**Background**

Film rental houses need a motorized pan and tilt head for motion-control shots. It carries a dressed film camera and repeats programmed moves. Crews change cameras several times a day, and the houses' own technicians repair the heads. We expect to build 30 a year.

**Goals**

- Carry 45 kg. Some sets leave no room on one side of the camera; 35 kg is enough there.
- Give 47 N m and 120 deg/s on each axis, with no play felt on reversal.
- Pan without end. Work standing on a tripod or hung under a crane.
- Balance cameras whose centre of mass lies 200 to 260 mm above the base. Allow 40 mm of shift each way fore and aft, and 130 mm in all sideways.
- Take cameras 360 mm wide, centred on the pan axis, and let anything within 400 mm of the tilt axis pass over the base.
- Make the balance settings by hand, without tools.
- Hold the camera still for loading. After a stop or power failure, 47 N m of unbalance may sink it at no more than 30 deg/s.

**Constraints**

- Mount: Mitchell, with a 71 mm stub, 12 threads an inch, a 16 mm key and a 12 mm tripod plate. Camera threads: 3/8-16 and 1/4-20 UNC.
- Supply: 24 V nominal, 30 A at most. The control console has an RS-422 link and a stop loop.
- Feed the camera (2 A), its video line, and four roll and lens motors (1 A each).
- Without a camera, the head turns inside a 1.1 m circle at every setting.
- Mass without tripod: 36 kg at most, for a two-person lift.
- Use on stages and dry locations.
- Build cost: €15,000 without tripod.
- The maker is a small precision machine shop with three-axis mills and lathes. It has no casting or moulding tools, and two fitters assemble.

# The design

All sizes are in mm.

## What the camera asks of the frame

1. **Balance comes first.** A 45 kg camera weighs 441 N, so 47 N m is used up when its centre of mass is 47/441 = 0.107 m off the tilt axis. The motors are for moving the camera, and the frame must bring its centre of mass to the axis.

2. **The drive side stands alone, and a second support plugs in.** A fixed yoke is simpler but cannot leave one side open. The tubes of a one-sided head could bear 45 kg, but arms, uprights and base tubes all bend in series, and the camera nods at each start. I therefore build an L for 35 kg, and an idler column that closes it to a U for 45 kg. The idler slides out of the base and the cradle.

3. **Pairs of tubes, 160 apart, are both frame and slideways.** Machined slides would add mass and long precise faces. Carbon fibre tubes come ground and cut, and weigh about 3.0 kg in all. The same sections in aluminium weigh 5.1 kg.
   - Base tubes and drive uprights are 50 x 44, arms and cross tubes 30 x 25. The 50 pair has six times the bending stiffness of the 30 pair, and it carries the whole L.
   - With the camera level, the arms of the L carry 343 N at up to 280 to their side, or 96 N m. With I = 41,200 mm⁴ for the pair, that is 96,000 x 15/41,200 = 35 MPa. Stiffness, not strength, sets these sizes.
   - The idler's 40 base tubes run inside the 50 tubes, so both columns share one pair of axes.

## Two axes, two drive layouts

4. **Strain wave reducers of one size, and one motor type.** Worm gears are cheaper, but their play shows on reversal. Sharing the flat 0.45 N m, 3200 rpm motor holds down cost and spares. Both axes need 160 to 1, since 3200 x 6/160 = 120 deg/s.

5. **Pan: motor beside the axis.** Power, data and video must pass through the centre, which rules out a motor there. A 20 to 40 tooth belt drives a hollow 80 to 1 unit. The wires rise through a liner fixed to the chassis, 26 across in the 29 bore, from a slip ring in the hub. Torque is 0.45 x 160 x 0.7 x 0.97 = 49 N m.

6. **Tilt: motor on the axis.** No wires pass here. Beside the axis, the uprights leave only 110 between them. Above it, at the pan's belt centres, the motor would reach about 147 instead of the housing's 82 and take 65 of the 90 height range. So the motor sits under a round cap and drives a 160 to 1 unit directly: 0.45 x 160 x 0.7 = 50 N m. At the 10 A limit the axes give 61 and 63 N m, against units rated 63 and 67.

7. **The idler bearing forgives.** Two columns set by hand are never quite in line. A self-aligning ball bearing, with about 1 of float each way on its axle, takes up errors of angle and spacing. Height and depth must still be matched before the clamps are tightened.

## Balancing a heavy camera by hand

8. **Slide first, then screw.** A full-length M8 screw would need 88 turns for the 110 depth range. Instead, block and stop bar slide together, the bar is clamped, and a brass knob moves the block the last millimetres at 1.25 a turn. Most of the clamps that are opened for a setting have hand levers. The width bar's wing screws stand on spacers 20 long: right on the bar, their wings of 13 radius would strike the corner block, 7 from their axis. So they turn below it. Scales marked every 5 let both columns be set alike.

| Setting | Range |
|---|---|
| Tilt axis over pan housing | 360 to 450 |
| Tilt axis to platform | 180 to 290 |
| Platform sideways | 140 |
| Camera in its slot, on one screw | 48 each way |
| Pan axis to corner block's outer face | 288 to 397 |

9. **An open clamp must not drop the camera off its tubes.** Bonded caps, rings and stop screws end the travels, and a cross pin keeps each lead screw in its nut. One small cap carrying the camera's full 441 N loads its bond at 441/(π x 25 x 16) = 0.35 MPa. But with block and bar both open, the camera can still fall up to 110 onto a hand: missed. The blow that ends the fall isn't in that sum either: bonds and stop screws have to be worked out and tested for it. The height and depth bars need spring-closed clamps that grip when let go, with one handle for both tubes so that the other hand can lift; their form has to be worked out and their hold tested. The collars open by hand too, and would then let the platform slide off toward the idler, so a ring bonded on each cross tube ends its travel. At 10 long it bears even the camera's full weight at 441/(π x 30 x 10) = 0.47 MPa, and leaves 150 − 10 = 140.

10. **An index pin replaces a holding brake.** Brakes add mass and cost to both axes, and a balanced camera stays put. For loading, a 5 mm pin locks the cradle level or upside down. At 66.5 radius, 47 N m puts 707 N on it, or 36 MPa in shear. Two home magnets serve the standing and the hung head.

## Cables and stopping

11. **One board rides over the pan pulley.** Four cables loop from the pan housing to the corner block, with slack for the width setting. Two go on to the tilt housing; the other two sockets serve camera and lens motors. Each circuit has its own keying or shell size. The camera's leads hang in a loop, so the controller limits tilt to their slack.

12. **The stop works without the controller.** The loop cuts the gate drivers' supply, then relays short the pan and tilt motors, each through 0.47 ohm.

## Making 30 a year

- **Blocks and plates:** 6061-T6, milled from stock. Patterns would not pay at this volume. Pockets get radii that suit real cutters: the pan housing's is 63 deep, with corners of radius 12.
- **Tube seats:** each pair in the pan housing is bored in one set-up, so the tubes lie parallel. Tubes are ground 0.05 under the bore, and 3 wide slits let the clamps close.
- **Hub, Mitchell disc, castle nut, caps, rings, sleeves:** turned aluminium, then milled or drilled where needed.
- **Lead screws and idler axle:** turned stainless 303. Nuts are phosphor bronze, so the threads do not gall.
- **Junction lid and liner bridge:** laser-cut 5052 sheet.
- **Bought:** motors, reducers, slip ring, tubes, bearings, levers, plugs.

## Assembly and service

1. Build reducer, pulley, motor, belt and liner on the pan chassis. Add hub and slip ring, then the board.
2. Plug everything in, lower the housing and fix it with eight M5 from below. Add connector block and mount.
3. Set the head on the tripod. Fit base tubes and sleeves, then corner block and stop bar. Bond the caps and clamp the uprights.
4. Slide on the finished tilt unit, then its stop bar and caps.
5. Push in the idler column, then lower the cradle, with its platform on and its end rings bonded, through both pivots. Fit the depth bars and bond the last caps.
6. Align both pivots, tighten from the base upward and plug in the cables.

For service, the fuse comes out at the front, and the tilt motor lies behind a cover with six M3. The pan electronics are harder to reach: the housing must come off, and the columns stand on it.

## Check against the brief

- **45 kg; 35 kg one-sided:** to be tested. If the drive arms took all 45 kg, with the camera level, they would see 45 MPa. Sag and clamp grip need a load test.
- **47 N m and 120 deg/s:** 120 deg/s alone is met, and so is 47 N m for 2 s, with 61 and 63 at 10 A. Held longer, 49 and 50 pass by under a tenth on an assumed efficiency of 0.7, so that isn't shown: the torque of both drives has to be measured before release. At the motor's rated 8 A, torque and speed together need 18.85 V of back-EMF plus 5.12 V, or 23.97 V at the motor. Lead losses on a 24 V supply make this a small miss. The board accepts 35 V, so a few volts more cure it, but they reach the camera too. Will the buyer allow a supply above 24 V nominal, and how much do the cameras bear?
- **No play on reversal:** to be tested.
- **Endless pan, standing or hung:** met on the tripod. Under a crane it is to be tested: the fixed leads must be tied up to the arm, and the slack of the cable loops falls the other way.
- **Centre of mass 200 to 260:** met, 180 to 290. The carriage's levers need the depth to stay 100 under the height, which 260 does even at 360. Deeper settings need a raised axis.
- **Fore-aft and sideways shift:** met, 48 each way on one camera screw, whose head then meets the end of the carriage's opening, and 140 sideways, between the stop screws and the rings on the cross tubes.
- **Camera 360 wide:** met, 408. The rings let the carriage be centred with the drive column up to 46 out. With the idler out to match, that leaves 2 x (158 + 46) = 408.
- **400 swing:** met, 450 with the axis raised.
- **No tools:** partly missed. Fore-aft shift needs a key for the camera screws, and the idler's width needs one for the four screws at its sleeves. Camera screws with folding grips and hand levers at the idler's sleeves must replace them; their room and grip have to be worked out. Height and depth are set by hand, but not yet safely under a camera, as point 9 says.
- **Still for loading:** met on tilt by the index pin. Pan has no lock, so only its powered motor and the drive's friction hold it: partly missed. A hand-set lock between pan chassis and hub must be added; its place has to be worked out.
- **Sinking below 30 deg/s:** to be tested. The shorted motor alone would give about 37, and the reducer's losses should bring it to 26 or less.
- **Mount and camera threads:** the mount is met, with a 71 stub of 2.117 pitch, a 16 key and a nut under the 12 plate, and so is 3/8-16. 1/4-20 is missed so far: the camera plate has such holes for accessories, but a camera tapped 1/4-20 needs its own screw through the slot. Two of 1/4-20 x 12.7 must be added, with the same 19 wide heads as the 3/8-16 screws.
- **30 A:** met, 26.5 A peak.
- **Console, camera, video and lens feeds:** met, with an RS-422 link and stop loop in the data lead, 2 A on 5 A contacts for the camera, a coaxial video line, and 1 A on 1.5 A contacts for each of the four motors.
- **1.1 m circle:** met, 0.95 m. The cradle block's corner reaches √(323² + 348²) = 475.
- **36 kg:** to be weighed. My budget was 28.5 kg. The parts add up to about 32.3 kg, or 41.1 with tripod, before cables.
- **Dry use:** met. The head is not rainproof.
- **€15,000:** not costed. Shared motors, hand settings, bought tubes and no casting tools serve it.

One tight spot remains. The idler cradle block passes the idler corner block's ears with (270 − 26) − (222 + 19) = 3 of room, and 2 when the axle's float is taken up. How far the loaded frame bends there has to be measured in the load test; if they touch, the ears must be cut back.

To the buyer: the model that follows still lacks the spring-closed clamps, the pan lock, the folding grips on the camera screws, the two 1/4-20 camera screws and the levers at the idler's sleeves. I will not release it until all of them are in.

design.py (build123d, millimetres) builds the pieces and their assembly, and ends with product, the parts list, where each made piece names the folder of its shop programs. Its other words: bodies: what moves as one, the first standing still; joins: how the copies of a body hold; joints: a tree, each at 0 in the pose drawn; stops: copies that meet at the end of a range; loops: pins that close a linkage; couples: gears, screws, belts and cables; cables: drawn only; order: each copy with the way it comes from, and how far; show: about six seconds of the product at work; carries: the load of its use; yearly: how many are made in a year; spec: the ratings, loads, sizes and flows of such a product; drives: what moves each axis; tools: tool points with their payload; unit: two parts of one bought reducer or screw. Part 1 of 4:

FILE: design.py
"""Servo pan and tilt camera head in its U form: drive column on the left, idler column on the right, cradle swung up."""
import functools
import math
from contextlib import contextmanager

from build123d import *


# ---------------------------------------------------------------- skeleton; heights are taken from the mount face
STAND = 1200  # mount face over the floor
SPAN = 80  # each tube of a pair, from the middle
BASE_Z, TILT_Z, TOP_Z = 113, 510, 695  # base tubes, tilt axis, top of the drive uprights
DRIVE_X, ARM_X, IDLER_ARM_X, IDLER_X = -295, -234, 222, 270  # drive uprights, drive arms, idler arms, idler uprights
CROSS_Z = 199  # cross tubes from the tilt axis
CARRIAGE_X, COLLAR_X = 5, 136
LEAN = 1
SIDES = (-1, 1)

# ---------------------------------------------------------------- tubes (outside, bore) and their clamps
MAIN, IDLER_BASE, ARM, EXTENSION = (50, 44), (40, 35), (30, 25), (25, 21)
FIT = 0.05  # comes off whatever slides in a bore
LEAD_IN, SLIT = 0.5, 3
BASE_ENDS, IDLER_BASE_END, CROSS_ENDS, EXTENSION_ENDS = (-407, -22), 295, (-214, COLLAR_X), (-85, 241)
ARM_END, IDLER_ARM_END, IDLER_TOP, CROSS_STOP_X = -210, -178, 666, -148
TICK_STEP, TICK_W, TICK_DEEP = 5, 0.8, 0.2
LUG, EYE_R, EAR, EAR_Y, PINCH_Y = 14, 19, 15, 107, 100  # a lever clamp on a 30 tube: height, eye, ear's half width, its end, its screw
BIG_EYE_R, BIG_EAR, BIG_EAR_Y, BIG_PINCH_Y = 30, 19, 117, 110  # the same on a 50 tube
BLEND = 4.5
CAP_HEAD, CAP_SPIGOT, CAP_WALL = 2, 16, 3
CAP_RIM = 2  # a cap stands over its tube all round, and so stops the bar that slides on it
END_RING_L = 10  # so does the ring on each cross tube, which stays when the collar is opened
INSERT_L, INSERT_WALL, STOP_HOLE = 12, 9.5, 4.1  # a stop screw passes the tube's wall into a bonded insert
FERRULE_D, FERRULE_L, FERRULE_CONE, FERRULE_TIP = 60, 30, 14, 53
SLEEVE_X, SLEEVE_L, TUNNEL_D = 20, 80, 47  # between the seats of base tube and sleeve the bore is narrower

# ---------------------------------------------------------------- screws: pitch, clearance hole, counterbore, head, key
SCREWS = {3: (0.5, 3.4, 6.5, 5.5, 2.5), 4: (0.7, 4.5, 8, 7, 3), 5: (0.8, 5.5, 9.5, 8.5, 4), 6: (1, 6.6, 11, 10, 5), 8: (1.25, 9, 15, 13, 6)}
SINK = 2.24  # head of a countersunk screw, times its thread
SHORT_STUD, LONG_STUD, WING_STUD = 30, 50, 30
WING_SPACER_D, WING_SPACER_L = 8, 20  # brings the wings of the width bar's screws below the corner block
LONG_WING_STUD = WING_STUD + WING_SPACER_L
SOCKET_M, SOCKET_THREAD, SOCKET_TAIL, SOCKET_FLANGE, PLUG_L = 12, 7, 13, 2, 40  # push-pull connectors, M12 x 1
POWER_M, ELBOW_H, ELBOW_L, KEYWAY_W = 15, 18, 34, 1.5  # the supply's larger shell; an elbow plug's height and leg
# circuit: shell, the angle between its two keys, contacts. No plug enters another circuit's socket
CIRCUITS = {"Power": (POWER_M, 30, "4 contacts of 17 A"), "Data": (SOCKET_M, 30, "7 contacts of 7 A"), "Video": (SOCKET_M, 45, "coaxial, 75 ohm"),
            "Tilt motor": (SOCKET_M, 60, "2 contacts of 15 A"), "Tilt signal": (SOCKET_M, 70, "6 contacts of 7 A"), "Lens": (SOCKET_M, 80, "16 contacts of 1.5 A"),
            "Camera": (SOCKET_M, 90, "2 contacts of 5 A and a coaxial one")}
LOOPS = ("Tilt motor", "Tilt signal", "Lens", "Camera")  # from the pan housing to the corner block, front to back
SOCKET_YS = (-31.5, -10.5, 10.5, 31.5)
HALL_M, HALL_L, MAGNET_D, MAGNET_H = 8, 22, 6, 3  # home switches
LOCK_NUT_FLATS, LOCK_NUT_H = 13, 4  # ISO 4035 M8 x 1

# ---------------------------------------------------------------- strain wave unit, size 25, from its flange seat
GEAR_FLANGE_D, GEAR_FLANGE_T, GEAR_BODY_D, GEAR_BODY_L, GEAR_PCD = 115, 9, 90, 27.5, 102
GEAR_OUT_D, GEAR_OUT_Z, GEAR_OUT_PCD, GEAR_OUT_PROUD = 76, 21, 57, 3
GEAR_IN_D, GEAR_IN_Z, GEAR_IN_PCD, GEAR_SHAFT_D, GEAR_BORE = 42, 33.5, 35.5, 35, 29
GEAR_ROOM_D, GEAR_RELIEF_D, PILOT, OUT_GRIP, IN_GRIP = 116, 38, 2, 10.5, 4
# The pan's unit is hollow, with gap seals at its input. The tilt's has no input shaft, seal or bearing: its wave generator sits on the motor's shaft
CUP_D, CUP_WALL, WAVE_Z, WAVE_HUB_D, WAVE_HUB_Z, WAVE_SET_Z = 63, 0.8, (-26, -16), 20, -38, -32
PAN_GEAR, TILT_GEAR, GEAR_EFFICIENCY, BELT_EFFICIENCY = 80, 160, 0.7, 0.97  # the units' drag included
PAN_DRAG, TILT_DRAG = 0.1, 0.06  # N m that start each unit's input without load

# ---------------------------------------------------------------- flat DC servo motor and the pan belt
MOTOR_D, MOTOR_L, MOTOR_PILOT, MOTOR_PCD, ENCODER_D, ENCODER_L = 96, 24, 32, 60, 40, 8
SHAFT_D, SHAFT_L, KEY, KEY_TOP = 8, 28, 2, 5
MOTOR_TORQUE, MOTOR_AMPS, MOTOR_OHMS, MOTOR_RPM = 0.45, 8, 0.64, 3200
PEAK_AMPS = 10  # the bridges' current limit; the controller allows it for 2 s
MOTOR_PEAK = MOTOR_TORQUE * PEAK_AMPS / MOTOR_AMPS
PLATE_L, PLATE_W, PLATE_T, PLATE_POST, TENSION = 102, 98, 4, 42, 4
BELT_PITCH, BELT_W, BELT_TEETH, SMALL_TEETH, BIG_TEETH = 5, 9, 70, 20, 40  # HTD 5M
BELT_BACK, BELT_LAND, BELT_TOOTH = 1.17, 0.57, ((0.55, 1.9), (1, 1.55), (1.35, 0.95), (1.5, 0))
GROOVE_W, GROOVE_DEEP, PULLEY_W, PULLEY_BORE, PULLEY_DISH = 3.2, 2.2, 11, 30, 44
BELT_Z = 91
FLANGE_D, FLANGE_PCD, FLANGE_SPIGOT, FLANGE_ROOM = 114, 106, 4, 76  # the tilt motor's

# ---------------------------------------------------------------- Mitchell mount: flat base, 2.8 in stub with 12 threads an inch, key
DISC_D, DISC_T, STUB_D, STUB_PITCH, STUB_L = 165, 6, 71, 2.117, 32
STUB_PILOT, STUB_PILOT_L, STUB_NECK, STUB_THREAD_Z, STUB_ROOM, STUB_FLOOR = 78, 5, 67, -10, 56, -29
KEY_Y, KEY_W, KEY_L, KEY_H, KEY_SUNK, KEY_R = 62, 16, 26, 7, 2, 4.5
NUT_D, NUT_H, NUT_SLOT, NUT_SLOT_DEEP, NUT_SLOTS, TRIPOD_PLATE = 110, 22, 14, 8, 6, 12
HUB_D, HUB_TOP, HUB_ROOM, HUB_DECK, HUB_CUP, HUB_BORE, HUB_PCD, HUB_CHANNEL = 114, 43, 76, 20, 94, 28, 95, 24
RING_D, RING_L, RING_FLANGE_D, RING_FLANGE_T, RING_PCD, RING_TAB, RING_TURN = 35, 36, 52, 2.5, 44, 3, 105  # slip ring
BLOCK_X, BLOCK_Y, BLOCK_BACK, BLOCK_TOP = 48, -100, -46, 42  # connector block
BLOCK_ROOM_X, BLOCK_ROOM_Z, BLOCK_WALL, BLOCK_SOCKET_Z = 36, (10, 36), 8, 23
*FRONT_SOCKETS, FUSE_AT = [(x, BLOCK_Y, BLOCK_SOCKET_Z) for x in (-26, 0, 26)]
FUSE_BODY_D, FUSE_BODY_L, FUSE_CAP = 13, 33, 8  # panel holder for a 6.3 x 32 fuse
LEAD_SOCKETS = [(-BLOCK_X, y, BLOCK_SOCKET_Z) for y in (-84, -67)]
BLOCK_SCREWS = [(s * 42, -56) for s in SIDES]
HOME_R = 69  # the pan switch and its magnet from the axis

# ---------------------------------------------------------------- pan housing and its chassis
HOUSING_END, HOUSING_NOSE, HOUSING_R, HOUSING_Z, HOUSING_TOP, HOUSING_EDGE = -165, 5, 112, 76, 143, 12
ROOM_X, ROOM_Y, ROOM_R, ROOM_TOP = (-159, 86), 52, 12, 139
SEAT_Y = 96  # where the M5 clamp screws bear
HOUSING_PINCH_X, HOUSING_PINCH_Z = (-155, -118, -82, 30, 55), 83
FLOOR_X, FLOOR_Y, FLOOR_Z, DECK_Z = (-163, 92), 66, 72, 80
BELLY_R, BELLY_END, BELLY_Y, BELLY_Z, SKIRT_D = 78, -117, 48, 55, 150
PAN_SEAT_Z = 57
WELL_X, WELL_Y, WELL_Z = (-110, -61), 42, 57.5  # room behind the belly's sockets
BELLY_SOCKETS = [(BELLY_END, y, (BELLY_Z + FLOOR_Z) / 2) for y in SOCKET_YS[:2]]
FLOOR_SOCKETS = [(-150, y, FLOOR_Z) for y in SOCKET_YS[2:]]
CHASSIS_SCREWS = [(x, s * 58.5, FLOOR_Z) for x in (-138, -100, -64, 84) for s in SIDES]
POST_H, POST_STUD, BOARD_POST_H = 20, 8, 35
BRIDGE_T, BRIDGE_R, BRIDGE_POSTS = 3, 23, [(52, s * 16) for s in SIDES]
LINER_D, LINER_BORE, LINER_L, LINER_FLANGE_D, LINER_FLANGE_T, LINER_PCD, LINER_SLOT = 26, 21, 78, 42, 3, 34, 7
BOARD_L, BOARD_W, BOARD_T, BOARD_X, BOARD_EYE, BOARD_R = 120, 100, 1.6, 14, 20, 4
BOARD_HOLES = [(a * 54, b * 44) for a in SIDES for b in SIDES]
# the middles of the board's upright headers: those on top, and those underneath
TOP_HEADERS = {"data": (-14, 20), "pan encoder": (-54, 13)}
UNDER_HEADERS = {"pan motor": (-10.6, -41.25), "tilt motor": (33.4, -41.25), "tilt signals": (56, -25), "pan home": (56, -11), "brake resistor": (56, 2), "lens": (-22, 44), "camera": (16, 44)}
HEADER_H, MOTOR_HEADER_H = 10, 16.5  # with their plugs on
SUPPLY_X, SUPPLY_L, SUPPLY_H, SUPPLY_PITCH = 42, 33, 4, 7.2  # the supply's XT60 lies flat: its pins, its length with the plug in, its wires' height and spacing
RESISTOR_AT, RESISTOR_W, RESISTOR_YS, RESISTOR_T, RESISTOR_LEGS, RESISTOR_LEG_L = (70, 30), 16, (-16, 5), 5, 10, 4  # TO-247, on the chassis

# ---------------------------------------------------------------- drive corner block, from where its tubes' axes cross
CORNER_X, CORNER_Y, CORNER_Z, CORNER_WAIST, UPRIGHT_FOOT = (-37, 30), 110, (-37, 87), 33, 29
CORNER_PINCH, CORNER_LEVER_X, CORNER_PINCH_Z = -30.5, (-26, 19), (41, 60, 79)
JUNCTION_Y, JUNCTION_Z, JUNCTION_X, JUNCTION_STEP_Z, JUNCTION_DEEP_X, JUNCTION_R = 46, (-27, 77), -15, 18, -31, 9
WIDTH_WELL_D, WIDTH_WELL_L = 28, 10  # takes the width screw's collar and nut
LID_W, LID_H, LID_T, LID_R, LID_Z = 100, 120, 2, 5, 25
LID_SCREWS = [(a * 42, b * 56) for a in SIDES for b in SIDES]

# ---------------------------------------------------------------- tilt housing, from where the tilt axis passes the uprights
BOX_X, BOX_Z, BOX_NECK_Y, WINDOW_R = (-42, 38), 82, 71, 8.5  # the neck's face is the lock pin's track, all round
TILT_SEAT_X = 23
BAY_X, BAY_Y, BAY_Z, BAY_R, MOTOR_SEAT_X, MOTOR_SEAT_Y = -29, 94, 66, 8.5, -24, 58
NOOK_X, NOOK_Y, NOOK_W, NOOK_H = -8, 30, 32, 17  # wire pockets
BOX_SOCKETS = [(-16, y, -BOX_Z) for y in (SOCKET_YS[0], SOCKET_YS[-1])]
HOME_AT, LOCK_AT, BOX_LEVER_SUNK = (-41, 62), (46, 48), 3
COVER_Y, COVER_Z, COVER_T, COVER_R, DOME_D, DOME_H, DOME_EDGE, DOME_ROOM = 100, 78, 3, 6, 128, 23, 10, 112
COVER_SCREWS = [(y, s * 72) for y in (-88, 0, 88) for s in SIDES]

# ---------------------------------------------------------------- cradle
PIVOT_Y, PIVOT_FACE, PIVOT_RIM_D, PIVOT_RIM_X, PIVOT_DISH = 58, -5, 100, 8, 80
KNEE_X, KNEE_Y, KNEE_Z, KNEE_PINCH, KNEE_SEAT_Y = (-24, 76), 100, 24, -18.5, 92  # drive cradle block
KNEE_PINCH_X, KNEE_PINCH_Z, KNEE_ROOM_Y, KNEE_WALL, KNEE_ROOM_R = (32, 50, 68), (-14, 14), 57, 5, 9
CARRIAGE_HALF, CARRIAGE_EDGE, CARRIAGE_LEVER_X, HATCH_X, HATCH_Y, HATCH_R = 50, 6, 38, 30, 58, 8.5
CAMERA_X, CAMERA_Y, CAMERA_T, CAMERA_R, CAMERA_SLOT, CAMERA_TRAVEL = 42, 64, 8, 8.5, 10, 50
UNC_38, UNC_14 = (9.525, 1.5875), (6.35, 1.27)  # camera threads 3/8-16 and 1/4-20 UNC
HOLES_38 = [(s * 19, y) for s in SIDES for y in (-24, 0, 24)]
HOLES_14 = [(s * 19, y) for s in SIDES for y in (-46, 46)]
CAMERA_SCREWS = [(a * 36, b * 50) for a in SIDES for b in SIDES]
CAMERA_SCREW_L, CAMERA_SCREW_HEAD, PARKED = 12.7, 19, [(-40, s * 20, EYE_R) for s in SIDES]  # the camera's screws wait in the carriage's back
COLLAR_L = 24

# ---------------------------------------------------------------- the index plunger that locks the tilt for loading
INDEX_PLUNGER_D = 10  # body's thread
INDEX_PLUNGER_PITCH = 1  # thread pitch, fine
INDEX_PLUNGER_PIN = 5  # pin diameter, hardened, -0.02 to -0.05
INDEX_PLUNGER_TRAVEL = 5  # the pin stands out by, and draws back by
INDEX_PLUNGER_THREAD = 17  # thread length under the hexagon
INDEX_PLUNGER_AF = 13  # hexagon across flats
INDEX_PLUNGER_HEX = 6  # hexagon height
INDEX_PLUNGER_KNOB = 21  # knob diameter
INDEX_PLUNGER_KNOBH = 20  # knob height

# ---------------------------------------------------------------- idler side
SPIDER_Z, SPIDER_WEB, SPIDER_ROOT_Y, SPIDER_WAIST_Y, SPIDER_BOSS, SPIDER_NOTCH_R, SPIDER_ROOT_R = 45, 24, 58, 32, 52, 10, 6.5
BEARING_D, BEARING_BORE, BEARING_W, BEARING_LIP, BEARING_LIP_D = 35, 15, 14, 3, 30  # 2202
RETAINER_T, RETAINER_PCD, RETAINER_ROOM, RETAINER_ROOM_L = 3, 43, 29, 18
AXLE_PILOT_D, AXLE_PILOT_L, AXLE_FLANGE_D, AXLE_FLANGE_T, AXLE_SHOULDER_D, AXLE_FLOAT = 16, 10, 32, 6, 19, 1
CLIP_GROOVE_D, CLIP_GROOVE_W, CLIP_T, AXLE_TIP, AXLE_SEAT_X = 14.3, 1.1, 1, 3, -10  # DIN 471
ELBOW_WEB, SOCKET_H, SOCKET_EAR, SOCKET_PINCH, SOCKET_REACH, SOCKET_BLEND = 24, 44, 12, 20, 26, 5.5
# half length, half width, bottom, top, the run's tube, its screws' height and places, where they bear, the way the sockets' ears point
IDLER_CORNER = dict(x=26, y=25, low=-30, high=25, run=IDLER_BASE, pinch=-24, screws=(-17, 0, 17), seat=12, ear="-X")
IDLER_KNEE = dict(x=19, y=27, low=-22, high=19, run=EXTENSION, pinch=-16, screws=(-10, 10), seat=12, ear="Y")
SOCKET_SCREWS = (9, 22, 35)

# ---------------------------------------------------------------- fine adjusters
BAR_T, BAR_WEB, BAR_BOSS = 10, 18, 28
LEAD_M, LEAD_COLLAR_D, LEAD_COLLAR_T, LEAD_STEM, LEAD_NECK_D, LEAD_NECK_L = 8, 18, 3, 30, 6, 3
LEAD_TIP, STOP_PIN_D, STOP_PIN_L = 5, 2, 12  # a plain tip with an ISO 8752 cross pin, behind the nut
THRUST_T, END_PLAY = 1, 0.3
NEEDLE_D, NEEDLE_T = 19, 4  # needle thrust bearing with its washers, let into the bar
SPRING_PIN_D, SPRING_PIN_L, SPRING_PIN_SLOT = 3, 16, 0.36  # ISO 8752
BUSH_M, BUSH_PITCH, BUSH_L, BUSH_FLANGE_D, BUSH_FLANGE_T, BUSH_FLATS, BUSH_NECK_D, BUSH_NECK_L = 14, 1, 7, 22, 4, 19, 12.5, 2
BIG_KNOB, SMALL_KNOB, KNOB_T, KNOB_NECK_D, KNOB_NECK_L, KNOB_DISH, KNOB_RIM = 44, 38, 12, 18, 8, 2, 6
WIDTH_GAP, HEIGHT_GAP, IDLER_HEIGHT_GAP, DEPTH_GAP, IDLER_DEPTH_GAP, PLATFORM_GAP = 2, 33, 18, 28, 33, 20  # from each block to its bar
LEAST_GAP = THRUST_T + LEAD_COLLAR_T + BUSH_FLANGE_T  # the screw's collar meets the nut
MOST_GAP = {"Long": 33, "Short": 23}  # its cross pin meets the nut
PLATFORM_SET_BACK = 6  # of the platform's screw, so that its knob stays under the camera's base
PULL_RING_D, PULL_RING_WIRE, RING_EYE_Z = 18, 1.2, 9


# ---------------------------------------------------------------- settings, from where they stand
def trim(gap, screw):
    """How far a knob draws its block toward the bar."""
    return gap - MOST_GAP[screw], gap - LEAST_GAP


STOP_R = SCREWS[4][3] / 2  # head of a stop screw
# with their trims: the outer face 397 to 288 from the pan axis, the tilt axis 360 to 450 over the housing, the platform 180 to 290 from that axis
WIDTH_RANGE = (BASE_ENDS[0] + BAR_T + WIDTH_GAP - DRIVE_X - CORNER_X[0], -288 - DRIVE_X - CORNER_X[0])
HEIGHT_RANGE = (HOUSING_TOP + 360 - TILT_Z, TOP_Z - CAP_HEAD - BAR_T - HEIGHT_GAP - BOX_Z - TILT_Z)
DEPTH_RANGE = (0, -ARM_END - BAR_T - DEPTH_GAP - BOX_Z)
PLATFORM_RANGE = (CROSS_STOP_X + STOP_R + CARRIAGE_HALF - CARRIAGE_X, COLLAR_X - COLLAR_L / 2 - END_RING_L - CARRIAGE_X - CARRIAGE_HALF - PLATFORM_GAP - BAR_T)
WIDTH_TRIM = (-WIDTH_GAP, MOST_GAP["Short"] - WIDTH_GAP - WIDTH_WELL_L)
HEIGHT_TRIM, DEPTH_TRIM, PLATFORM_TRIM = trim(HEIGHT_GAP, "Long"), trim(DEPTH_GAP, "Long"), trim(PLATFORM_GAP, "Short")
IDLER_WIDTH_RANGE = (-65, 75)
IDLER_HEIGHT_RANGE = (HEIGHT_RANGE[0], IDLER_TOP - BAR_T - IDLER_HEIGHT_GAP - SPIDER_Z - TILT_Z)
IDLER_DEPTH_RANGE = (0, -IDLER_ARM_END - BAR_T - IDLER_DEPTH_GAP - SPIDER_Z)
IDLER_HEIGHT_TRIM, IDLER_DEPTH_TRIM = trim(IDLER_HEIGHT_GAP, "Short"), trim(IDLER_DEPTH_GAP, "Long")
# at the widest, where their scales end, the extensions are still 81 in the cross tubes
EXTENSION_RANGE = (COLLAR_X + COLLAR_L / 2 + IDLER_KNEE["x"] - IDLER_ARM_X, IDLER_WIDTH_RANGE[1] - WIDTH_RANGE[0] - WIDTH_TRIM[0])
WIDTH_STOP_X = DRIVE_X + CORNER_X[1] + WIDTH_RANGE[1] + STOP_R  # its head stops the corner block, and its insert the idler's base tube
IDLER_BASE_ENDS = (WIDTH_STOP_X + INSERT_L / 2 - IDLER_WIDTH_RANGE[0], IDLER_BASE_END)

# ---------------------------------------------------------------- tripod
LEG_TURNS, LEG_SPLAY, LEG_HINGE_R, LEG_HINGE_Z, LEG_TUBE, LEG_SPAN, FOOT_R = (-17, 103, 223), 30, 96, -36, 30, 50, 22
CROWN_D, CROWN_H = 196, 56

WAYS = {"+X": Vector(1, 0, 0), "-X": Vector(-1, 0, 0), "+Y": Vector(0, 1, 0), "-Y": Vector(0, -1, 0), "+Z": Vector(0, 0, 1), "-Z": Vector(0, 0, -1)}
FLANKS = {-1: "-Y", 1: "+Y"}
UP, DOWN = (Align.CENTER, Align.CENTER, Align.MIN), (Align.CENTER, Align.CENTER, Align.MAX)


def pitch_radius(teeth):
    return teeth * BELT_PITCH / (2 * math.pi)


def belt_centres():
    """The distance between the pulleys at which the belt is taut."""
    step, centres = pitch_radius(BIG_TEETH) - pitch_radius(SMALL_TEETH), 100
    for _ in range(20):
        slope = math.asin(step / centres)
        centres = ((BELT_TEETH - (BIG_TEETH + SMALL_TEETH) / 2) * BELT_PITCH / 2 - step * slope) / math.cos(slope)
    return centres


MOTOR_X = -belt_centres()
PAN_OUT_Z, PAN_IN_Z = PAN_SEAT_Z - GEAR_OUT_Z, PAN_SEAT_Z + GEAR_IN_Z
PLATE_SCREWS = [(a * PLATE_POST, b * PLATE_POST) for a in SIDES for b in SIDES]
MOTOR_POSTS = [(round(MOTOR_X) + x, y) for x, y in PLATE_SCREWS]
BOARD_POSTS = [(BOARD_X + x, y) for x, y in BOARD_HOLES]
PIVOT_OUT_X = -EYE_R + PILOT
AXLE_SHOULDER_L = IDLER_X - IDLER_ARM_X - 2 * EYE_R + BEARING_LIP - AXLE_FLOAT
AXLE_GROOVE_Z = AXLE_SHOULDER_L + BEARING_W + 2 * AXLE_FLOAT

# ================================================================ features that many pieces share
HOLES = {}  # each piece's holes by its function's name: the programs drill them, and the product lists their threads
PROFILES = {}  # and the corners of each turned piece, which the lathe follows
_open = []


def holed(make):
    """Builds a piece once, and keeps the list of its holes."""
    @functools.cache
    @functools.wraps(make)
    def build():
        _open.append(make.__name__)
        HOLES[make.__name__] = []
        part = make()
        _open.pop()
        return part
    return build


def circle_of(pcd, count, start=0):
    return [(pcd / 2 * math.cos(math.radians(start + 360 * k / count)), pcd / 2 * math.sin(math.radians(start + 360 * k / count))) for k in range(count)]


def at_z(z, points):
    return [(x, y, z) for x, y in points]


def at_x(x, points):
    return [(x, y, z) for y, z in points]


def moved(points, way, by):
    return [tuple(Vector(p) + WAYS[way] * by) for p in points]


def facing(way, points):
    return Locations(*[Location(Plane(Vector(p), z_dir=WAYS[way])) for p in points])


def note(kind, way, points, d, depth, **more):
    HOLES[_open[-1]].append(dict(kind=kind, way=way, points=[tuple(p) for p in points], d=d, depth=depth, **more))


def drilled(way, points, d, depth, kind="drill", through=True):
    """Plain holes from the side named. kind: drill, flat (a flat floor) or ream."""
    with facing(way, points):
        Cylinder(d / 2, depth, align=DOWN, mode=Mode.SUBTRACT)
    note(kind, way, points, d, depth, through=through)


def tapped(way, points, m, depth, pitch=None, through=False):
    """Threads for a screw that enters by depth; a blind one runs on 2 pitches, and its drill 2 more."""
    pitch = pitch or SCREWS[m][0]
    core, thread = round(m - pitch, 1), depth if through else depth + 2 * pitch
    with facing(way, points):
        Cylinder(m / 2, thread, align=DOWN, mode=Mode.SUBTRACT)
        if not through:
            Cylinder(core / 2, thread + 2 * pitch, align=DOWN, mode=Mode.SUBTRACT)
    note("tap", way, points, m, thread, pitch=pitch, core=core, through=through)


def sunk(way, points, m, depth):
    """Clearance holes for countersunk screws."""
    drilled(way, points, SCREWS[m][1], depth)
    with facing(way, points):
        Cone(0, SINK * m / 2, SINK * m / 2, align=DOWN, mode=Mode.SUBTRACT)
    note("sink", way, points, SINK * m, SINK * m / 2)


def bored(way, points, d, depth, through=True):
    """H7 bores with a lead-in."""
    with facing(way, points):
        Cylinder(d / 2, depth, align=DOWN, mode=Mode.SUBTRACT)
        Cone(d / 2, d / 2 + LEAD_IN, LEAD_IN, align=DOWN, mode=Mode.SUBTRACT)
    note("bore", way, points, d, depth, through=through)


def pinched(way, seats, m, length, jaw, recess=0, far=None):
    """Holes for a screw across a slit whose middle lies jaw under its seat; far: the thread runs out that far under the seat."""
    if recess:
        drilled(way, moved(seats, way, recess), SCREWS[m][2], recess, "flat", False)
    drilled(way, seats, SCREWS[m][1], jaw, through=False)
    start = jaw + SLIT / 2
    tapped(way, moved(seats, way, -start), m, (far or length) - start, through=bool(far))


def slit(way, start, end, depth):
    """A clamp's slit with round ends, from the side named."""
    a, b = Vector(start), Vector(end)
    with BuildSketch(Plane((a + b) / 2, x_dir=b - a, z_dir=WAYS[way])) as slot:
        SlotCenterToCenter((b - a).length, SLIT)
    extrude(slot.sketch, -depth, mode=Mode.SUBTRACT)
    note("slit", way, [start, end], SLIT, depth)


def bush_seat(way, point, wall=None, screw=None):
    """The thread of a lead nut: through a wall, or blind, with room at the core's size for the screw named and its cross pin."""
    tapped(way, [point], BUSH_M, wall or BUSH_L, BUSH_PITCH, through=bool(wall))
    if screw:
        drilled(way, [point], BUSH_M - BUSH_PITCH, MOST_GAP[screw] - LEAST_GAP + BUSH_L + (STOP_PIN_D + LEAD_TIP) / 2 + LEAD_IN, "flat", False)


def slab(xs, ys, zs, mode=Mode.ADD):
    with Locations((min(xs), min(ys), min(zs))):
        Box(abs(xs[1] - xs[0]), abs(ys[1] - ys[0]), abs(zs[1] - zs[0]), align=Align.MIN, mode=mode)


def patch(us, vs, radius=0, mode=Mode.ADD):
    """A rectangle in a sketch, by its limits."""
    with Locations((sum(us) / 2, sum(vs) / 2)):
        size = abs(us[1] - us[0]), abs(vs[1] - vs[0])
        RectangleRounded(*size, radius, mode=mode) if radius else Rectangle(*size, mode=mode)


def both(half):
    return -half, half


def on_circle(sketch, centres, radius):
    return [v for v in sketch.vertices() if any(abs(math.hypot(v.X - x, v.Y - y) - radius) < 1e-4 for x, y in centres)]


def turned(profile):
    """Revolves (diameter, z) corners about z."""
    with BuildSketch(Plane.XZ) as half:
        Polygon(*[(d / 2, z) for d, z in profile], align=None)
    revolve(half.sketch.faces(), Axis.Z)
    if _open:
        PROFILES[_open[-1]] = profile


PAIR = [(0, s * SPAN) for s in SIDES]


def eye_pair(eye, ear, reach, web, boss=0, boss_x=0):
    """Two eyes for a pair of tubes, each with an ear for its clamp screw, joined by a web."""
    with BuildSketch() as plan:
        Rectangle(web, 2 * SPAN)
        with Locations(*PAIR):
            Circle(eye)
        for s in SIDES:
            patch(both(ear), (s * SPAN, s * reach))
        if boss:
            with Locations((boss_x, 0)):
                Circle(boss / 2)
            fillet([v for v in on_circle(plan, [(boss_x, 0)], boss / 2) if abs(abs(v.X) - web / 2) < 1e-4], BLEND)
        fillet([v for v in on_circle(plan, PAIR, eye) if abs(v.X) < eye - 1e-4], BLEND)
    return plan.sketch


def lever_seats(x, y, height):
    """The four levers of a block that has a lug above and below on each tube."""
    return [(x, s * y, t * (height - LUG / 2)) for s in SIDES for t in SIDES]


def lug_clamps(height, tube, reach, ends=1):
    """Bores and slits of four lugs; those of a tall block are bored from both ends."""
    for way, z in (("+Z", height), ("-Z", -height))[:ends]:
        bored(way, at_z(z, PAIR), tube[0], 2 * height / ends)
    for way, z in (("+Z", height), ("-Z", -height)):
        for s in SIDES:
            slit(way, (0, s * (SPAN + tube[0] / 2 - 1), z), (0, s * (reach + 1), z), LUG)


# ================================================================ mount and hub
@holed
def make_mount_disc():
    with BuildPart() as disc:
        turned([(0, -STUB_L), (STUB_D - 3, -STUB_L), (STUB_D, 1.5 - STUB_L), (STUB_D, STUB_THREAD_Z), (STUB_NECK, STUB_THREAD_Z), (STUB_NECK, -STUB_PILOT_L),
                (STUB_PILOT - 1, -STUB_PILOT_L), (STUB_PILOT, LEAD_IN - STUB_PILOT_L), (STUB_PILOT, 0), (DISC_D, 0), (DISC_D, DISC_T - 1), (DISC_D - 2, DISC_T),
                (HUB_ROOM - FIT, DISC_T), (HUB_ROOM - FIT, DISC_T + PILOT - LEAD_IN), (HUB_ROOM - FIT - 1, DISC_T + PILOT), (STUB_ROOM, DISC_T + PILOT), (STUB_ROOM, STUB_FLOOR), (0, STUB_FLOOR)])
        with BuildSketch():
            with Locations((0, KEY_Y)):
                RectangleRounded(KEY_W, KEY_L, KEY_R)
        extrude(amount=KEY_SUNK, mode=Mode.SUBTRACT)
        sunk("-Z", at_z(0, circle_of(HUB_PCD, 6)), 5, DISC_T)
        sunk("-Z", at_z(0, BLOCK_SCREWS), 4, DISC_T)
        sunk("+Z", [(0, KEY_Y + 4, DISC_T)], 4, DISC_T - KEY_SUNK)
    return disc.part


@holed
def make_mount_key():
    with BuildPart() as key:
        with BuildSketch():
            RectangleRounded(KEY_W - FIT, KEY_L - FIT, KEY_R)
        extrude(amount=KEY_H)
        tapped("+Z", [(0, 4, KEY_H)], 4, KEY_H, through=True)
    return key.part


@holed
def make_castle_nut():
    with BuildPart() as nut:
        turned([(STUB_D, 1), (STUB_D + 2, 0), (NUT_D - 2, 0), (NUT_D, 1), (NUT_D, NUT_H - 1), (NUT_D - 2, NUT_H), (STUB_D + 2, NUT_H), (STUB_D, NUT_H - 1)])
        with Locations((0, 0, NUT_H)):
            with PolarLocations(NUT_D / 2, NUT_SLOTS):
                Box(NUT_D - STUB_D + 10, NUT_SLOT, NUT_SLOT_DEEP, align=DOWN, mode=Mode.SUBTRACT)
    return nut.part


@holed
def make_hub():
    with BuildPart() as hub:
        step = PAN_OUT_Z + PILOT
        turned([(HUB_ROOM + 1, DISC_T), (HUB_D, DISC_T), (HUB_D, HUB_TOP - LEAD_IN), (HUB_D - 1, HUB_TOP), (HUB_CUP, HUB_TOP), (HUB_CUP, step),
                (GEAR_OUT_D + 1, step), (GEAR_OUT_D, step - LEAD_IN), (GEAR_OUT_D, PAN_OUT_Z), (GEAR_RELIEF_D, PAN_OUT_Z), (GEAR_RELIEF_D, PAN_OUT_Z - 3),
                (HUB_BORE, PAN_OUT_Z - 3), (HUB_BORE, HUB_DECK), (HUB_ROOM, HUB_DECK), (HUB_ROOM, DISC_T + LEAD_IN)])
        slab(both(HUB_CHANNEL / 2), (-HUB_D, -HUB_BORE), (0, HUB_DECK), Mode.SUBTRACT)  # the wires' way to the connector block
        bolts = circle_of(GEAR_OUT_PCD, 12)
        drilled("-Z", at_z(HUB_DECK, bolts), SCREWS[4][2], PAN_OUT_Z - OUT_GRIP - HUB_DECK, "flat", False)
        drilled("-Z", at_z(PAN_OUT_Z - OUT_GRIP, bolts), SCREWS[4][1], OUT_GRIP)
        tapped("-Z", at_z(HUB_DECK, circle_of(RING_PCD, 3, RING_TURN)), 3, 5.5)
        tapped("-Z", at_z(DISC_T, circle_of(HUB_PCD, 6)), 5, 10)
    return hub.part


@holed
def make_connector_block():
    with BuildPart() as block:
        with BuildSketch(Plane.XY.offset(DISC_T)) as plan:
            patch(both(BLOCK_X), (BLOCK_Y, BLOCK_BACK))
            fillet(plan.vertices().group_by(Axis.Y)[0], 5)
            Circle(HUB_D / 2 + 0.1, mode=Mode.SUBTRACT)
        extrude(amount=BLOCK_TOP - DISC_T)
        with BuildSketch(Plane.XZ):
            patch(both(BLOCK_ROOM_X), BLOCK_ROOM_Z, 6.5)
        extrude(amount=-BLOCK_Y - BLOCK_WALL, mode=Mode.SUBTRACT)
        tapped("-Y", FRONT_SOCKETS, SOCKET_M, BLOCK_WALL, 1, through=True)
        tapped("-Y", [FUSE_AT], POWER_M, BLOCK_WALL, 1, through=True)
        for seat, m in zip(LEAD_SOCKETS, (POWER_M, SOCKET_M)):
            tapped("-X", [seat], m, BLOCK_X - BLOCK_ROOM_X, 1, through=True)
        tapped("-Z", at_z(DISC_T, BLOCK_SCREWS), 4, 10)
        drilled("+Z", [(0, -HOME_R, BLOCK_TOP)], MAGNET_D + 0.1, MAGNET_H, "flat", False)
    return block.part


# ================================================================ pan housing
def housing_seats(side):
    return [(x, side * SEAT_Y, HOUSING_PINCH_Z) for x in HOUSING_PINCH_X]


@holed
def make_pan_housing():
    with BuildPart() as housing:
        with BuildSketch(Plane.XY.offset(HOUSING_Z)):
            with BuildLine():
                Polyline((HOUSING_NOSE, HOUSING_R), (HOUSING_END, HOUSING_R), (HOUSING_END, -HOUSING_R), (HOUSING_NOSE, -HOUSING_R))
                ThreePointArc((HOUSING_NOSE, -HOUSING_R), (HOUSING_NOSE + HOUSING_R, 0), (HOUSING_NOSE, HOUSING_R))
            make_face()
        extrude(amount=HOUSING_TOP - HOUSING_Z, dir=(0, 0, 1))
        fillet(housing.edges().group_by(Axis.Z)[-1].sort_by(Axis.X)[1:], HOUSING_EDGE)
        with BuildSketch(Plane.XY.offset(HOUSING_Z)):
            patch(ROOM_X, both(ROOM_Y), ROOM_R)
        extrude(amount=ROOM_TOP - HOUSING_Z, mode=Mode.SUBTRACT)
        nose = math.ceil(HOUSING_NOSE + math.sqrt(HOUSING_R ** 2 - (SPAN - MAIN[0] / 2) ** 2)) + 1
        bored("-X", [(HOUSING_END, s * SPAN, BASE_Z) for s in SIDES], MAIN[0], BASE_ENDS[1] - HOUSING_END, False)
        bored("+X", [(nose, s * SPAN, BASE_Z) for s in SIDES], MAIN[0], nose - SLEEVE_X, False)
        drilled("+X", [(SLEEVE_X, s * SPAN, BASE_Z) for s in SIDES], TUNNEL_D, SLEEVE_X - BASE_ENDS[1], "flat")
        for s in SIDES:
            slit("-Z", (HOUSING_END - 1, s * SPAN, HOUSING_Z), (HOUSING_NOSE + SPAN + 2, s * SPAN, HOUSING_Z), BASE_Z - TUNNEL_D / 2 + LEAD_IN - HOUSING_Z)
            pinched(FLANKS[s], housing_seats(s), 5, 30, SEAT_Y - SPAN, HOUSING_R - SEAT_Y)
        tapped("-Z", moved(CHASSIS_SCREWS, "+Z", HOUSING_Z - FLOOR_Z), 5, 8)
    return housing.part


@holed
def make_pan_chassis():
    with BuildPart() as chassis:
        with BuildSketch(Plane.XY.offset(HOUSING_Z)):  # registers in the housing
            patch((ROOM_X[0] + 0.1, ROOM_X[1] - 0.1), both(ROOM_Y - 0.1), ROOM_R)
        extrude(amount=DECK_Z - HOUSING_Z)
        with BuildSketch(Plane.XY.offset(FLOOR_Z)) as floor:
            patch(FLOOR_X, both(FLOOR_Y), 8)
            Circle(BELLY_R)
            fillet(on_circle(floor, [(0, 0)], BELLY_R), ROOM_R)
        extrude(amount=HOUSING_Z - FLOOR_Z)
        with BuildSketch(Plane.XY.offset(BELLY_Z)) as belly:
            patch((BELLY_END, 0), both(BELLY_Y), 6)
            Circle(BELLY_R)
            fillet([v for v in on_circle(belly, [(0, 0)], BELLY_R) if v.X < 0], ROOM_R)
        extrude(amount=FLOOR_Z - BELLY_Z)
        with Locations((0, 0, HUB_TOP)):
            Cylinder(SKIRT_D / 2, BELLY_Z - HUB_TOP, align=UP)
            Cylinder(GEAR_ROOM_D / 2, PAN_SEAT_Z - HUB_TOP, align=UP, mode=Mode.SUBTRACT)
        with BuildSketch(Plane.XY.offset(WELL_Z)):
            patch(WELL_X, both(WELL_Y), BLEND)
        extrude(amount=DECK_Z - WELL_Z, mode=Mode.SUBTRACT)
        bored("-Z", [(0, 0, PAN_SEAT_Z)], GEAR_BODY_D, DECK_Z - PAN_SEAT_Z)
        tapped("-Z", at_z(PAN_SEAT_Z, circle_of(GEAR_PCD, 12)), 4, 7)
        drilled("-Z", CHASSIS_SCREWS, SCREWS[5][1], HOUSING_Z - FLOOR_Z)
        tapped("-Z", [(-HOME_R, 0, HUB_TOP)], HALL_M, WELL_Z - HUB_TOP, 1, through=True)
        tapped("-X", BELLY_SOCKETS, SOCKET_M, WELL_X[0] - BELLY_END, 1, through=True)
        tapped("-Z", FLOOR_SOCKETS, SOCKET_M, DECK_Z - FLOOR_Z, 1, through=True)
        tapped("+Z", at_z(DECK_Z, MOTOR_POSTS[:2]), 4, DECK_Z - FLOOR_Z, through=True)
        tapped("+Z", at_z(DECK_Z, MOTOR_POSTS[2:] + BRIDGE_POSTS), 4, POST_STUD)
        tapped("+Z", at_z(DECK_Z, [*BOARD_POSTS[:2], RESISTOR_AT]), 3, 6)
        tapped("+Z", at_z(DECK_Z, BOARD_POSTS[2:]), 3, DECK_Z - FLOOR_Z, through=True)
    return chassis.part


def grooved_rim(teeth):
    """The outline of an HTD 5M pulley, with a groove on +x."""
    tip = pitch_radius(teeth) - BELT_LAND
    with BuildSketch() as rim:
        Circle(tip)
        with PolarLocations(tip - GROOVE_DEEP + GROOVE_W, teeth):
            SlotOverall(2 * GROOVE_W, GROOVE_W, mode=Mode.SUBTRACT)
    return rim.sketch


@holed
def make_pan_pulley():
    """z = 0 seats on the reducer's input."""
    low = BELT_Z - PULLEY_W / 2 - PAN_IN_Z
    with BuildPart() as pulley:
        with BuildSketch(Plane.XY.offset(low)):
            add(grooved_rim(BIG_TEETH))
            Circle(PULLEY_BORE / 2, mode=Mode.SUBTRACT)
        extrude(amount=PULLEY_W)
        bored("-Z", [(0, 0, low)], GEAR_IN_D, -low, False)
        with Locations((0, 0, IN_GRIP)):
            Cylinder(PULLEY_DISH / 2, PULLEY_W, align=UP, mode=Mode.SUBTRACT)
        drilled("+Z", at_z(IN_GRIP, circle_of(GEAR_IN_PCD, 6)), SCREWS[3][1], IN_GRIP)
    return pulley.part


@holed
def make_motor_plate():
    """The motor stands on its upper face; the slots tension the belt."""
    with BuildPart() as plate:
        with BuildSketch():
            RectangleRounded(PLATE_L, PLATE_W, 6)
            with Locations(*PLATE_SCREWS):
                SlotCenterToCenter(TENSION, SCREWS[4][1], mode=Mode.SUBTRACT)
        extrude(amount=PLATE_T)
        bored("+Z", [(0, 0, PLATE_T)], MOTOR_PILOT, PLATE_T)
        sunk("-Z", at_z(0, circle_of(MOTOR_PCD, 4, 45)), 4, PLATE_T)
    return plate.part


@holed
def make_cable_liner():
    """Lines the reducer's spinning bore, and turns the slip ring by its tab."""
    with BuildPart() as liner:
        turned([(LINER_BORE, -LINER_L), (LINER_D - 1, -LINER_L), (LINER_D, LEAD_IN - LINER_L), (LINER_D, 0), (LINER_FLANGE_D, 0), (LINER_FLANGE_D, LINER_FLANGE_T),
                (LINER_BORE + 2, LINER_FLANGE_T), (LINER_BORE, LINER_FLANGE_T - 1)])
        slab(both(LINER_D), both(RING_TAB / 2), (-LINER_L, LINER_SLOT - LINER_L), Mode.SUBTRACT)
        drilled("+Z", at_z(LINER_FLANGE_T, circle_of(LINER_PCD, 3)), SCREWS[3][1], LINER_FLANGE_T)
    return liner.part


@holed
def make_liner_bridge():
    with BuildPart() as bridge:
        with BuildSketch():
            with BuildLine():
                end = BRIDGE_POSTS[0][0] + 7
                FilletPolyline((0, BRIDGE_R), (end, BRIDGE_R), (end, -BRIDGE_R), (0, -BRIDGE_R), radius=6)
                ThreePointArc((0, -BRIDGE_R), (-BRIDGE_R, 0), (0, BRIDGE_R))
            make_face()
            Circle(LINER_D / 2 + 0.15, mode=Mode.SUBTRACT)
            with Locations(*BRIDGE_POSTS):
                Circle(SCREWS[4][1] / 2, mode=Mode.SUBTRACT)
        extrude(amount=BRIDGE_T, dir=(0, 0, 1))
        tapped("+Z", at_z(BRIDGE_T, circle_of(LINER_PCD, 3)), 3, BRIDGE_T, through=True)
    return bridge.part


@holed
def make_control_board():
    with BuildPart() as board:
        with BuildSketch():
            RectangleRounded(BOARD_L, BOARD_W, BOARD_R)
            with Locations(*BOARD_HOLES):
                Circle(1.6, mode=Mode.SUBTRACT)
            with Locations((-BOARD_X, 0)):  # the slip ring's wires come up here
                Circle(BOARD_EYE / 2, mode=Mode.SUBTRACT)
        extrude(amount=BOARD_T)
    return board.part


@holed
def make_idler_sleeve():
    """A slit bush: the housing squeezes it onto the idler's base tube."""
    outer = MAIN[0] - FIT
    with BuildPart() as sleeve:
        turned([(IDLER_BASE[0], 0), (outer - 1, 0), (outer, LEAD_IN), (outer, SLEEVE_L - 1), (outer - 2, SLEEVE_L), (IDLER_BASE[0] + 1, SLEEVE_L), (IDLER_BASE[0], SLEEVE_L - LEAD_IN)])
        slit("+X", (outer / 2, 0, -2), (outer / 2, 0, SLEEVE_L + 2), (MAIN[0] - IDLER_BASE[0]) / 2 + 1)
    return sleeve.part


@holed
def make_tube_ferrule():
    """Bonded on the rear base tube, where it enters the housing."""
    with BuildPart() as ferrule:
        turned([(MAIN[0], 0), (FERRULE_D, 0), (FERRULE_D, FERRULE_L - FERRULE_CONE), (FERRULE_TIP, FERRULE_L), (MAIN[0] + 1, FERRULE_L), (MAIN[0], FERRULE_L - LEAD_IN)])
    return ferrule.part


def tube_cap(tube, closed):
    """Bonded into a tube's end with epoxy, when all that slides on the tube is on."""
    outer, spigot, bore = tube[0] + 2 * CAP_RIM, tube[1] - 0.1, tube[1] - 2 * CAP_WALL
    inside = [(0, CAP_HEAD), (0, 0), (bore, 0)] if closed else [(bore, CAP_HEAD)]
    with BuildPart() as cap:
        turned([(bore, -CAP_SPIGOT), (spigot - 1, -CAP_SPIGOT), (spigot, LEAD_IN - CAP_SPIGOT), (spigot, 0), (outer, 0), (outer, CAP_HEAD - LEAD_IN), (outer - 1, CAP_HEAD), *inside])
    return cap.part


@holed
def make_tube_cap():
    return tube_cap(MAIN, True)


@holed
def make_small_tube_cap():
    return tube_cap(ARM, False)


@holed
def make_end_ring():
    """Bonded on a cross tube beside its collar, it ends the platform's travel."""
    outer = ARM[0] + 2 * CAP_RIM
    with BuildPart() as ring:
        turned([(ARM[0], 0), (outer - 1, 0), (outer, LEAD_IN), (outer, END_RING_L - LEAD_IN), (outer - 1, END_RING_L), (ARM[0], END_RING_L)])
    return ring.part


def tube_insert(tube):
    """Bonded in a tube, it holds the thread of a stop screw; z = 0 is the screw's axis."""
    outer, half, bore = tube[1] - 0.1, INSERT_L / 2, tube[1] - 2 * INSERT_WALL
    with BuildPart() as insert:
        turned([(bore, -half), (outer - 1, -half), (outer, LEAD_IN - half), (outer, half - LEAD_IN), (outer - 1, half), (bore, half)])
        tapped("+Y", [(0, outer / 2, 0)], 4, INSERT_WALL + 1, through=True)
    return insert.part


@holed
def make_large_tube_insert():
    return tube_insert(MAIN)


@holed
def make_small_tube_insert():
    return tube_insert(ARM)


# ================================================================ drive column
def corner_seats(side):
    return [(CORNER_PINCH, side * SEAT_Y, z) for z in CORNER_PINCH_Z]


def corner_levers(side):
    return [(x, side * CORNER_Y, CORNER_PINCH) for x in CORNER_LEVER_X]


def corner_sockets(end):
    return [(0, y, CORNER_Z[end]) for y in SOCKET_YS]


def lid_screws(x):
    return [(x, y, LID_Z + z) for y, z in LID_SCREWS]


WIDTH_NUT = (CORNER_X[0] + WIDTH_WELL_L, 0, 0)


@holed
def make_corner_block():
    """Slides on the base tubes, carries the uprights, and is the cables' junction box."""
    with BuildPart() as block:
        slab(CORNER_X, both(CORNER_Y), (CORNER_Z[0], CORNER_WAIST))
        with BuildSketch(Plane.XY.offset(CORNER_WAIST)) as plan:
            patch(CORNER_X, both(CORNER_Y))
            fillet(plan.vertices().group_by(Axis.X)[-1], BIG_EYE_R)
        extrude(amount=CORNER_Z[1] - CORNER_WAIST)
        for x, ys, zs, radius in ((CORNER_X[1] - LID_T, both(LID_W / 2 + 0.2), (LID_Z - LID_H / 2 - 0.2, LID_Z + LID_H / 2 + 0.2), LID_R),
                                  (JUNCTION_X, both(JUNCTION_Y), JUNCTION_Z, JUNCTION_R), (JUNCTION_DEEP_X, both(JUNCTION_Y), (JUNCTION_STEP_Z, JUNCTION_Z[1]), JUNCTION_R)):
            with BuildSketch(Plane.YZ.offset(x)):
                patch(ys, zs, radius)
            extrude(amount=CORNER_X[1] - x, mode=Mode.SUBTRACT)
        bored("+X", [(CORNER_X[1], s * SPAN, 0) for s in SIDES], MAIN[0], CORNER_X[1] - CORNER_X[0])
        bored("+Z", at_z(CORNER_Z[1], PAIR), MAIN[0], CORNER_Z[1] - UPRIGHT_FOOT, False)
        for s in SIDES:
            slit("-Z", (CORNER_X[0] - 1, s * SPAN, CORNER_Z[0]), (CORNER_X[1] + 1, s * SPAN, CORNER_Z[0]), -CORNER_Z[0] - MAIN[0] / 2 + 1)
            slit("-X", (CORNER_X[0], s * SPAN, CORNER_Z[1] + 1), (CORNER_X[0], s * SPAN, UPRIGHT_FOOT + 3), -CORNER_X[0] - MAIN[0] / 2 + 1)
            pinched(FLANKS[s], corner_seats(s), 5, 30, SEAT_Y - SPAN, CORNER_Y - SEAT_Y)
            pinched(FLANKS[s], corner_levers(s), 6, LONG_STUD, CORNER_Y - SPAN)
        tapped("-Z", corner_sockets(0), SOCKET_M, JUNCTION_Z[0] - CORNER_Z[0], 1, through=True)
        tapped("+Z", corner_sockets(1), SOCKET_M, CORNER_Z[1] - JUNCTION_Z[1], 1, through=True)
        tapped("+X", lid_screws(CORNER_X[1] - LID_T), 3, 6)
        drilled("-X", [(CORNER_X[0], 0, 0)], WIDTH_WELL_D, WIDTH_WELL_L, "flat", False)
        bush_seat("-X", WIDTH_NUT, JUNCTION_X - WIDTH_NUT[0])
    return block.part


@holed
def make_junction_lid():
    with BuildPart() as lid:
        with BuildSketch():
            RectangleRounded(LID_W, LID_H, LID_R)
            with Locations(*LID_SCREWS):
                Circle(SCREWS[3][1] / 2, mode=Mode.SUBTRACT)
        extrude(amount=LID_T)
    return lid.part


BOX_LEVERS = lever_seats(BOX_X[0] + BOX_LEVER_SUNK, BIG_PINCH_Y, BOX_Z)

@holed
def make_tilt_housing():
    """Slides on the uprights. The reducer goes in from the inner side, the motor from the outer."""
    with BuildPart() as box:
        with BuildSketch() as plan:
            patch((BOX_X[0], BIG_EAR), both(BIG_EAR_Y))
            patch((0, BIG_EYE_R), both(SPAN))
            with Locations(*PAIR):
                Circle(BIG_EYE_R)
            fillet([v for v in on_circle(plan, PAIR, BIG_EYE_R) if abs(v.X - BIG_EAR) < 1e-4], BLEND)
            patch((0, BOX_X[1]), both(BOX_NECK_Y))
        extrude(amount=BOX_Z, both=True)
        with BuildSketch(Plane.YZ.offset(-SLIT / 2)):  # the tubes show between the lugs
            for s in SIDES:
                patch((s * BOX_NECK_Y, s * 2 * BIG_EAR_Y), both(BOX_Z - LUG), WINDOW_R)
        extrude(amount=BOX_X[1] + SLIT, mode=Mode.SUBTRACT)
        for x, y in ((BAY_X, BAY_Y), (MOTOR_SEAT_X, MOTOR_SEAT_Y)):
            with BuildSketch(Plane.YZ.offset(x)):
                patch(both(y), both(BAY_Z), BAY_R)
            extrude(amount=BOX_X[0] - x, mode=Mode.SUBTRACT)
        with BuildSketch(Plane.YZ.offset(NOOK_X)):
            with GridLocations(2 * NOOK_Y, 2 * BAY_Z - NOOK_H, 2, 2):
                RectangleRounded(NOOK_W, NOOK_H, BLEND)
        extrude(amount=MOTOR_SEAT_X - NOOK_X, mode=Mode.SUBTRACT)
        with facing("+X", [(BOX_X[1], 0, 0)]):
            Cylinder(GEAR_ROOM_D / 2, BOX_X[1] - TILT_SEAT_X, align=DOWN, mode=Mode.SUBTRACT)
        bored("+X", [(TILT_SEAT_X, 0, 0)], GEAR_BODY_D, TILT_SEAT_X - MOTOR_SEAT_X)
        lug_clamps(BOX_Z, MAIN, BIG_EAR_Y, 2)
        pinched("-X", BOX_LEVERS, 6, LONG_STUD, -BOX_LEVERS[0][0], BOX_LEVER_SUNK, BIG_EAR - BOX_LEVERS[0][0])
        tapped("+X", at_x(TILT_SEAT_X, circle_of(GEAR_PCD, 12, 15)), 4, 7)
        tapped("+X", at_x(BOX_X[1], [HOME_AT]), HALL_M, HALL_L, 1)
        drilled("+X", at_x(BOX_X[1], [HOME_AT]), 7, BOX_X[1] - NOOK_X)
        drilled("+X", [(BOX_X[1], s * LOCK_AT[0], s * LOCK_AT[1]) for s in SIDES], INDEX_PLUNGER_PIN + 0.1, 7, through=False)  # locks the cradle level, or upside down
        tapped("-X", at_x(MOTOR_SEAT_X, circle_of(FLANGE_PCD, 4, 45)), 4, 8)
        tapped("-X", at_x(BOX_X[0], COVER_SCREWS), 3, 5)
        tapped("-Z", BOX_SOCKETS, SOCKET_M, BOX_Z - BAY_Z, 1, through=True)
        bush_seat("+Z", (0, 0, BOX_Z), screw="Long")
    return box.part


@holed
def make_tilt_cover():
    with BuildPart() as cover:
        Cylinder(DOME_D / 2, DOME_H, align=UP)
        fillet(cover.edges().sort_by(Axis.Z)[-1], DOME_EDGE)
        with BuildSketch():
            RectangleRounded(2 * COVER_Y, 2 * COVER_Z, COVER_R)
        extrude(amount=COVER_T)
        Cylinder(DOME_ROOM / 2, DOME_H - COVER_T, align=UP, mode=Mode.SUBTRACT)
        drilled("-Z", at_z(0, COVER_SCREWS), SCREWS[3][1], COVER_T)
    return cover.part


@holed
def make_motor_flange():
    """Centres the tilt motor in the bore that holds the reducer. z = 0 seats on the housing, with flange sealant against the grease"""
    spigot = GEAR_BODY_D - FIT
    with BuildPart() as flange:
        turned([(MOTOR_PILOT, 0), (FLANGE_ROOM, 0), (FLANGE_ROOM, -FLANGE_SPIGOT), (spigot - 2, -FLANGE_SPIGOT), (spigot, 1 - FLANGE_SPIGOT), (spigot, 0), (FLANGE_D, 0), (FLANGE_D, PLATE_T),
                (MOTOR_PILOT + 1, PLATE_T), (MOTOR_PILOT, PLATE_T - LEAD_IN)])
        drilled("-Z", at_z(0, circle_of(FLANGE_PCD, 4, 45)), SCREWS[4][1], PLATE_T)
        sunk("-Z", at_z(0, circle_of(MOTOR_PCD, 4, 45)), 4, PLATE_T)
    return flange.part


# ================================================================ cradle
PIVOT_LEVERS = lever_seats(EAR, PINCH_Y, BOX_Z)
HOME_MAGNETS = [(s * HOME_AT[0], s * HOME_AT[1]) for s in SIDES]  # at the switch when the camera is level: on the upright head, and on the underslung one
PIVOT_BOLTS = at_x(PIVOT_OUT_X + OUT_GRIP, circle_of(GEAR_OUT_PCD, 12, 15))


@holed
def make_drive_pivot_plate():
    """Bolted to the tilt output; the drive arms slide in it."""
    with BuildPart() as plate:
        with BuildSketch(Plane.XY.offset(BOX_Z - LUG), Plane.XY.offset(-BOX_Z)) as plan:
            with Locations(*PAIR):
                Circle(EYE_R)
            Rectangle(2 * EYE_R, 2 * SPAN)
            Rectangle(2 * EAR, 2 * EAR_Y)
            fillet([v for v in on_circle(plan, PAIR, EYE_R) if abs(abs(v.X) - EAR) < 1e-4], BLEND)
        extrude(amount=LUG)
        with BuildSketch(Plane.YZ.offset(-EYE_R)) as web:
            Rectangle(2 * (PIVOT_Y + 6.5), 2 * (BOX_Z - LUG))
            for s in SIDES:
                patch((s * PIVOT_Y, s * EAR_Y), both(BOX_Z - LUG), 6.5, Mode.SUBTRACT)
        extrude(amount=EYE_R + PIVOT_FACE)
        with facing("+X", [(PIVOT_RIM_X, 0, 0)]):
            Cylinder(PIVOT_RIM_D / 2, PIVOT_RIM_X - PIVOT_FACE, align=DOWN)
            Cylinder(PIVOT_DISH / 2, PIVOT_RIM_X - PIVOT_BOLTS[0][0], align=DOWN, mode=Mode.SUBTRACT)
        bored("-X", [(-EYE_R, 0, 0)], GEAR_OUT_D, PILOT, False)
        with facing("-X", [(PIVOT_OUT_X, 0, 0)]):
            Cylinder(GEAR_RELIEF_D / 2, 3, align=DOWN, mode=Mode.SUBTRACT)
        lug_clamps(BOX_Z, ARM, EAR_Y, 2)
        pinched("+X", PIVOT_LEVERS, 6, SHORT_STUD, EAR, far=2 * EAR)
        drilled("+X", PIVOT_BOLTS, SCREWS[4][1], OUT_GRIP)
        tapped("-X", [(PIVOT_OUT_X + 3, 0, 0)], 8, OUT_GRIP - 3, through=True)  # for the screw that closes the hole on the axis
        tapped("-X", at_x(-EYE_R, [LOCK_AT]), INDEX_PLUNGER_D, EYE_R + PIVOT_FACE, INDEX_PLUNGER_PITCH, through=True)
        drilled("-X", at_x(-EYE_R, HOME_MAGNETS), MAGNET_D + 0.1, MAGNET_H, "flat", False)
        bush_seat("-Z", (0, 0, -BOX_Z), screw="Long")
    return plate.part
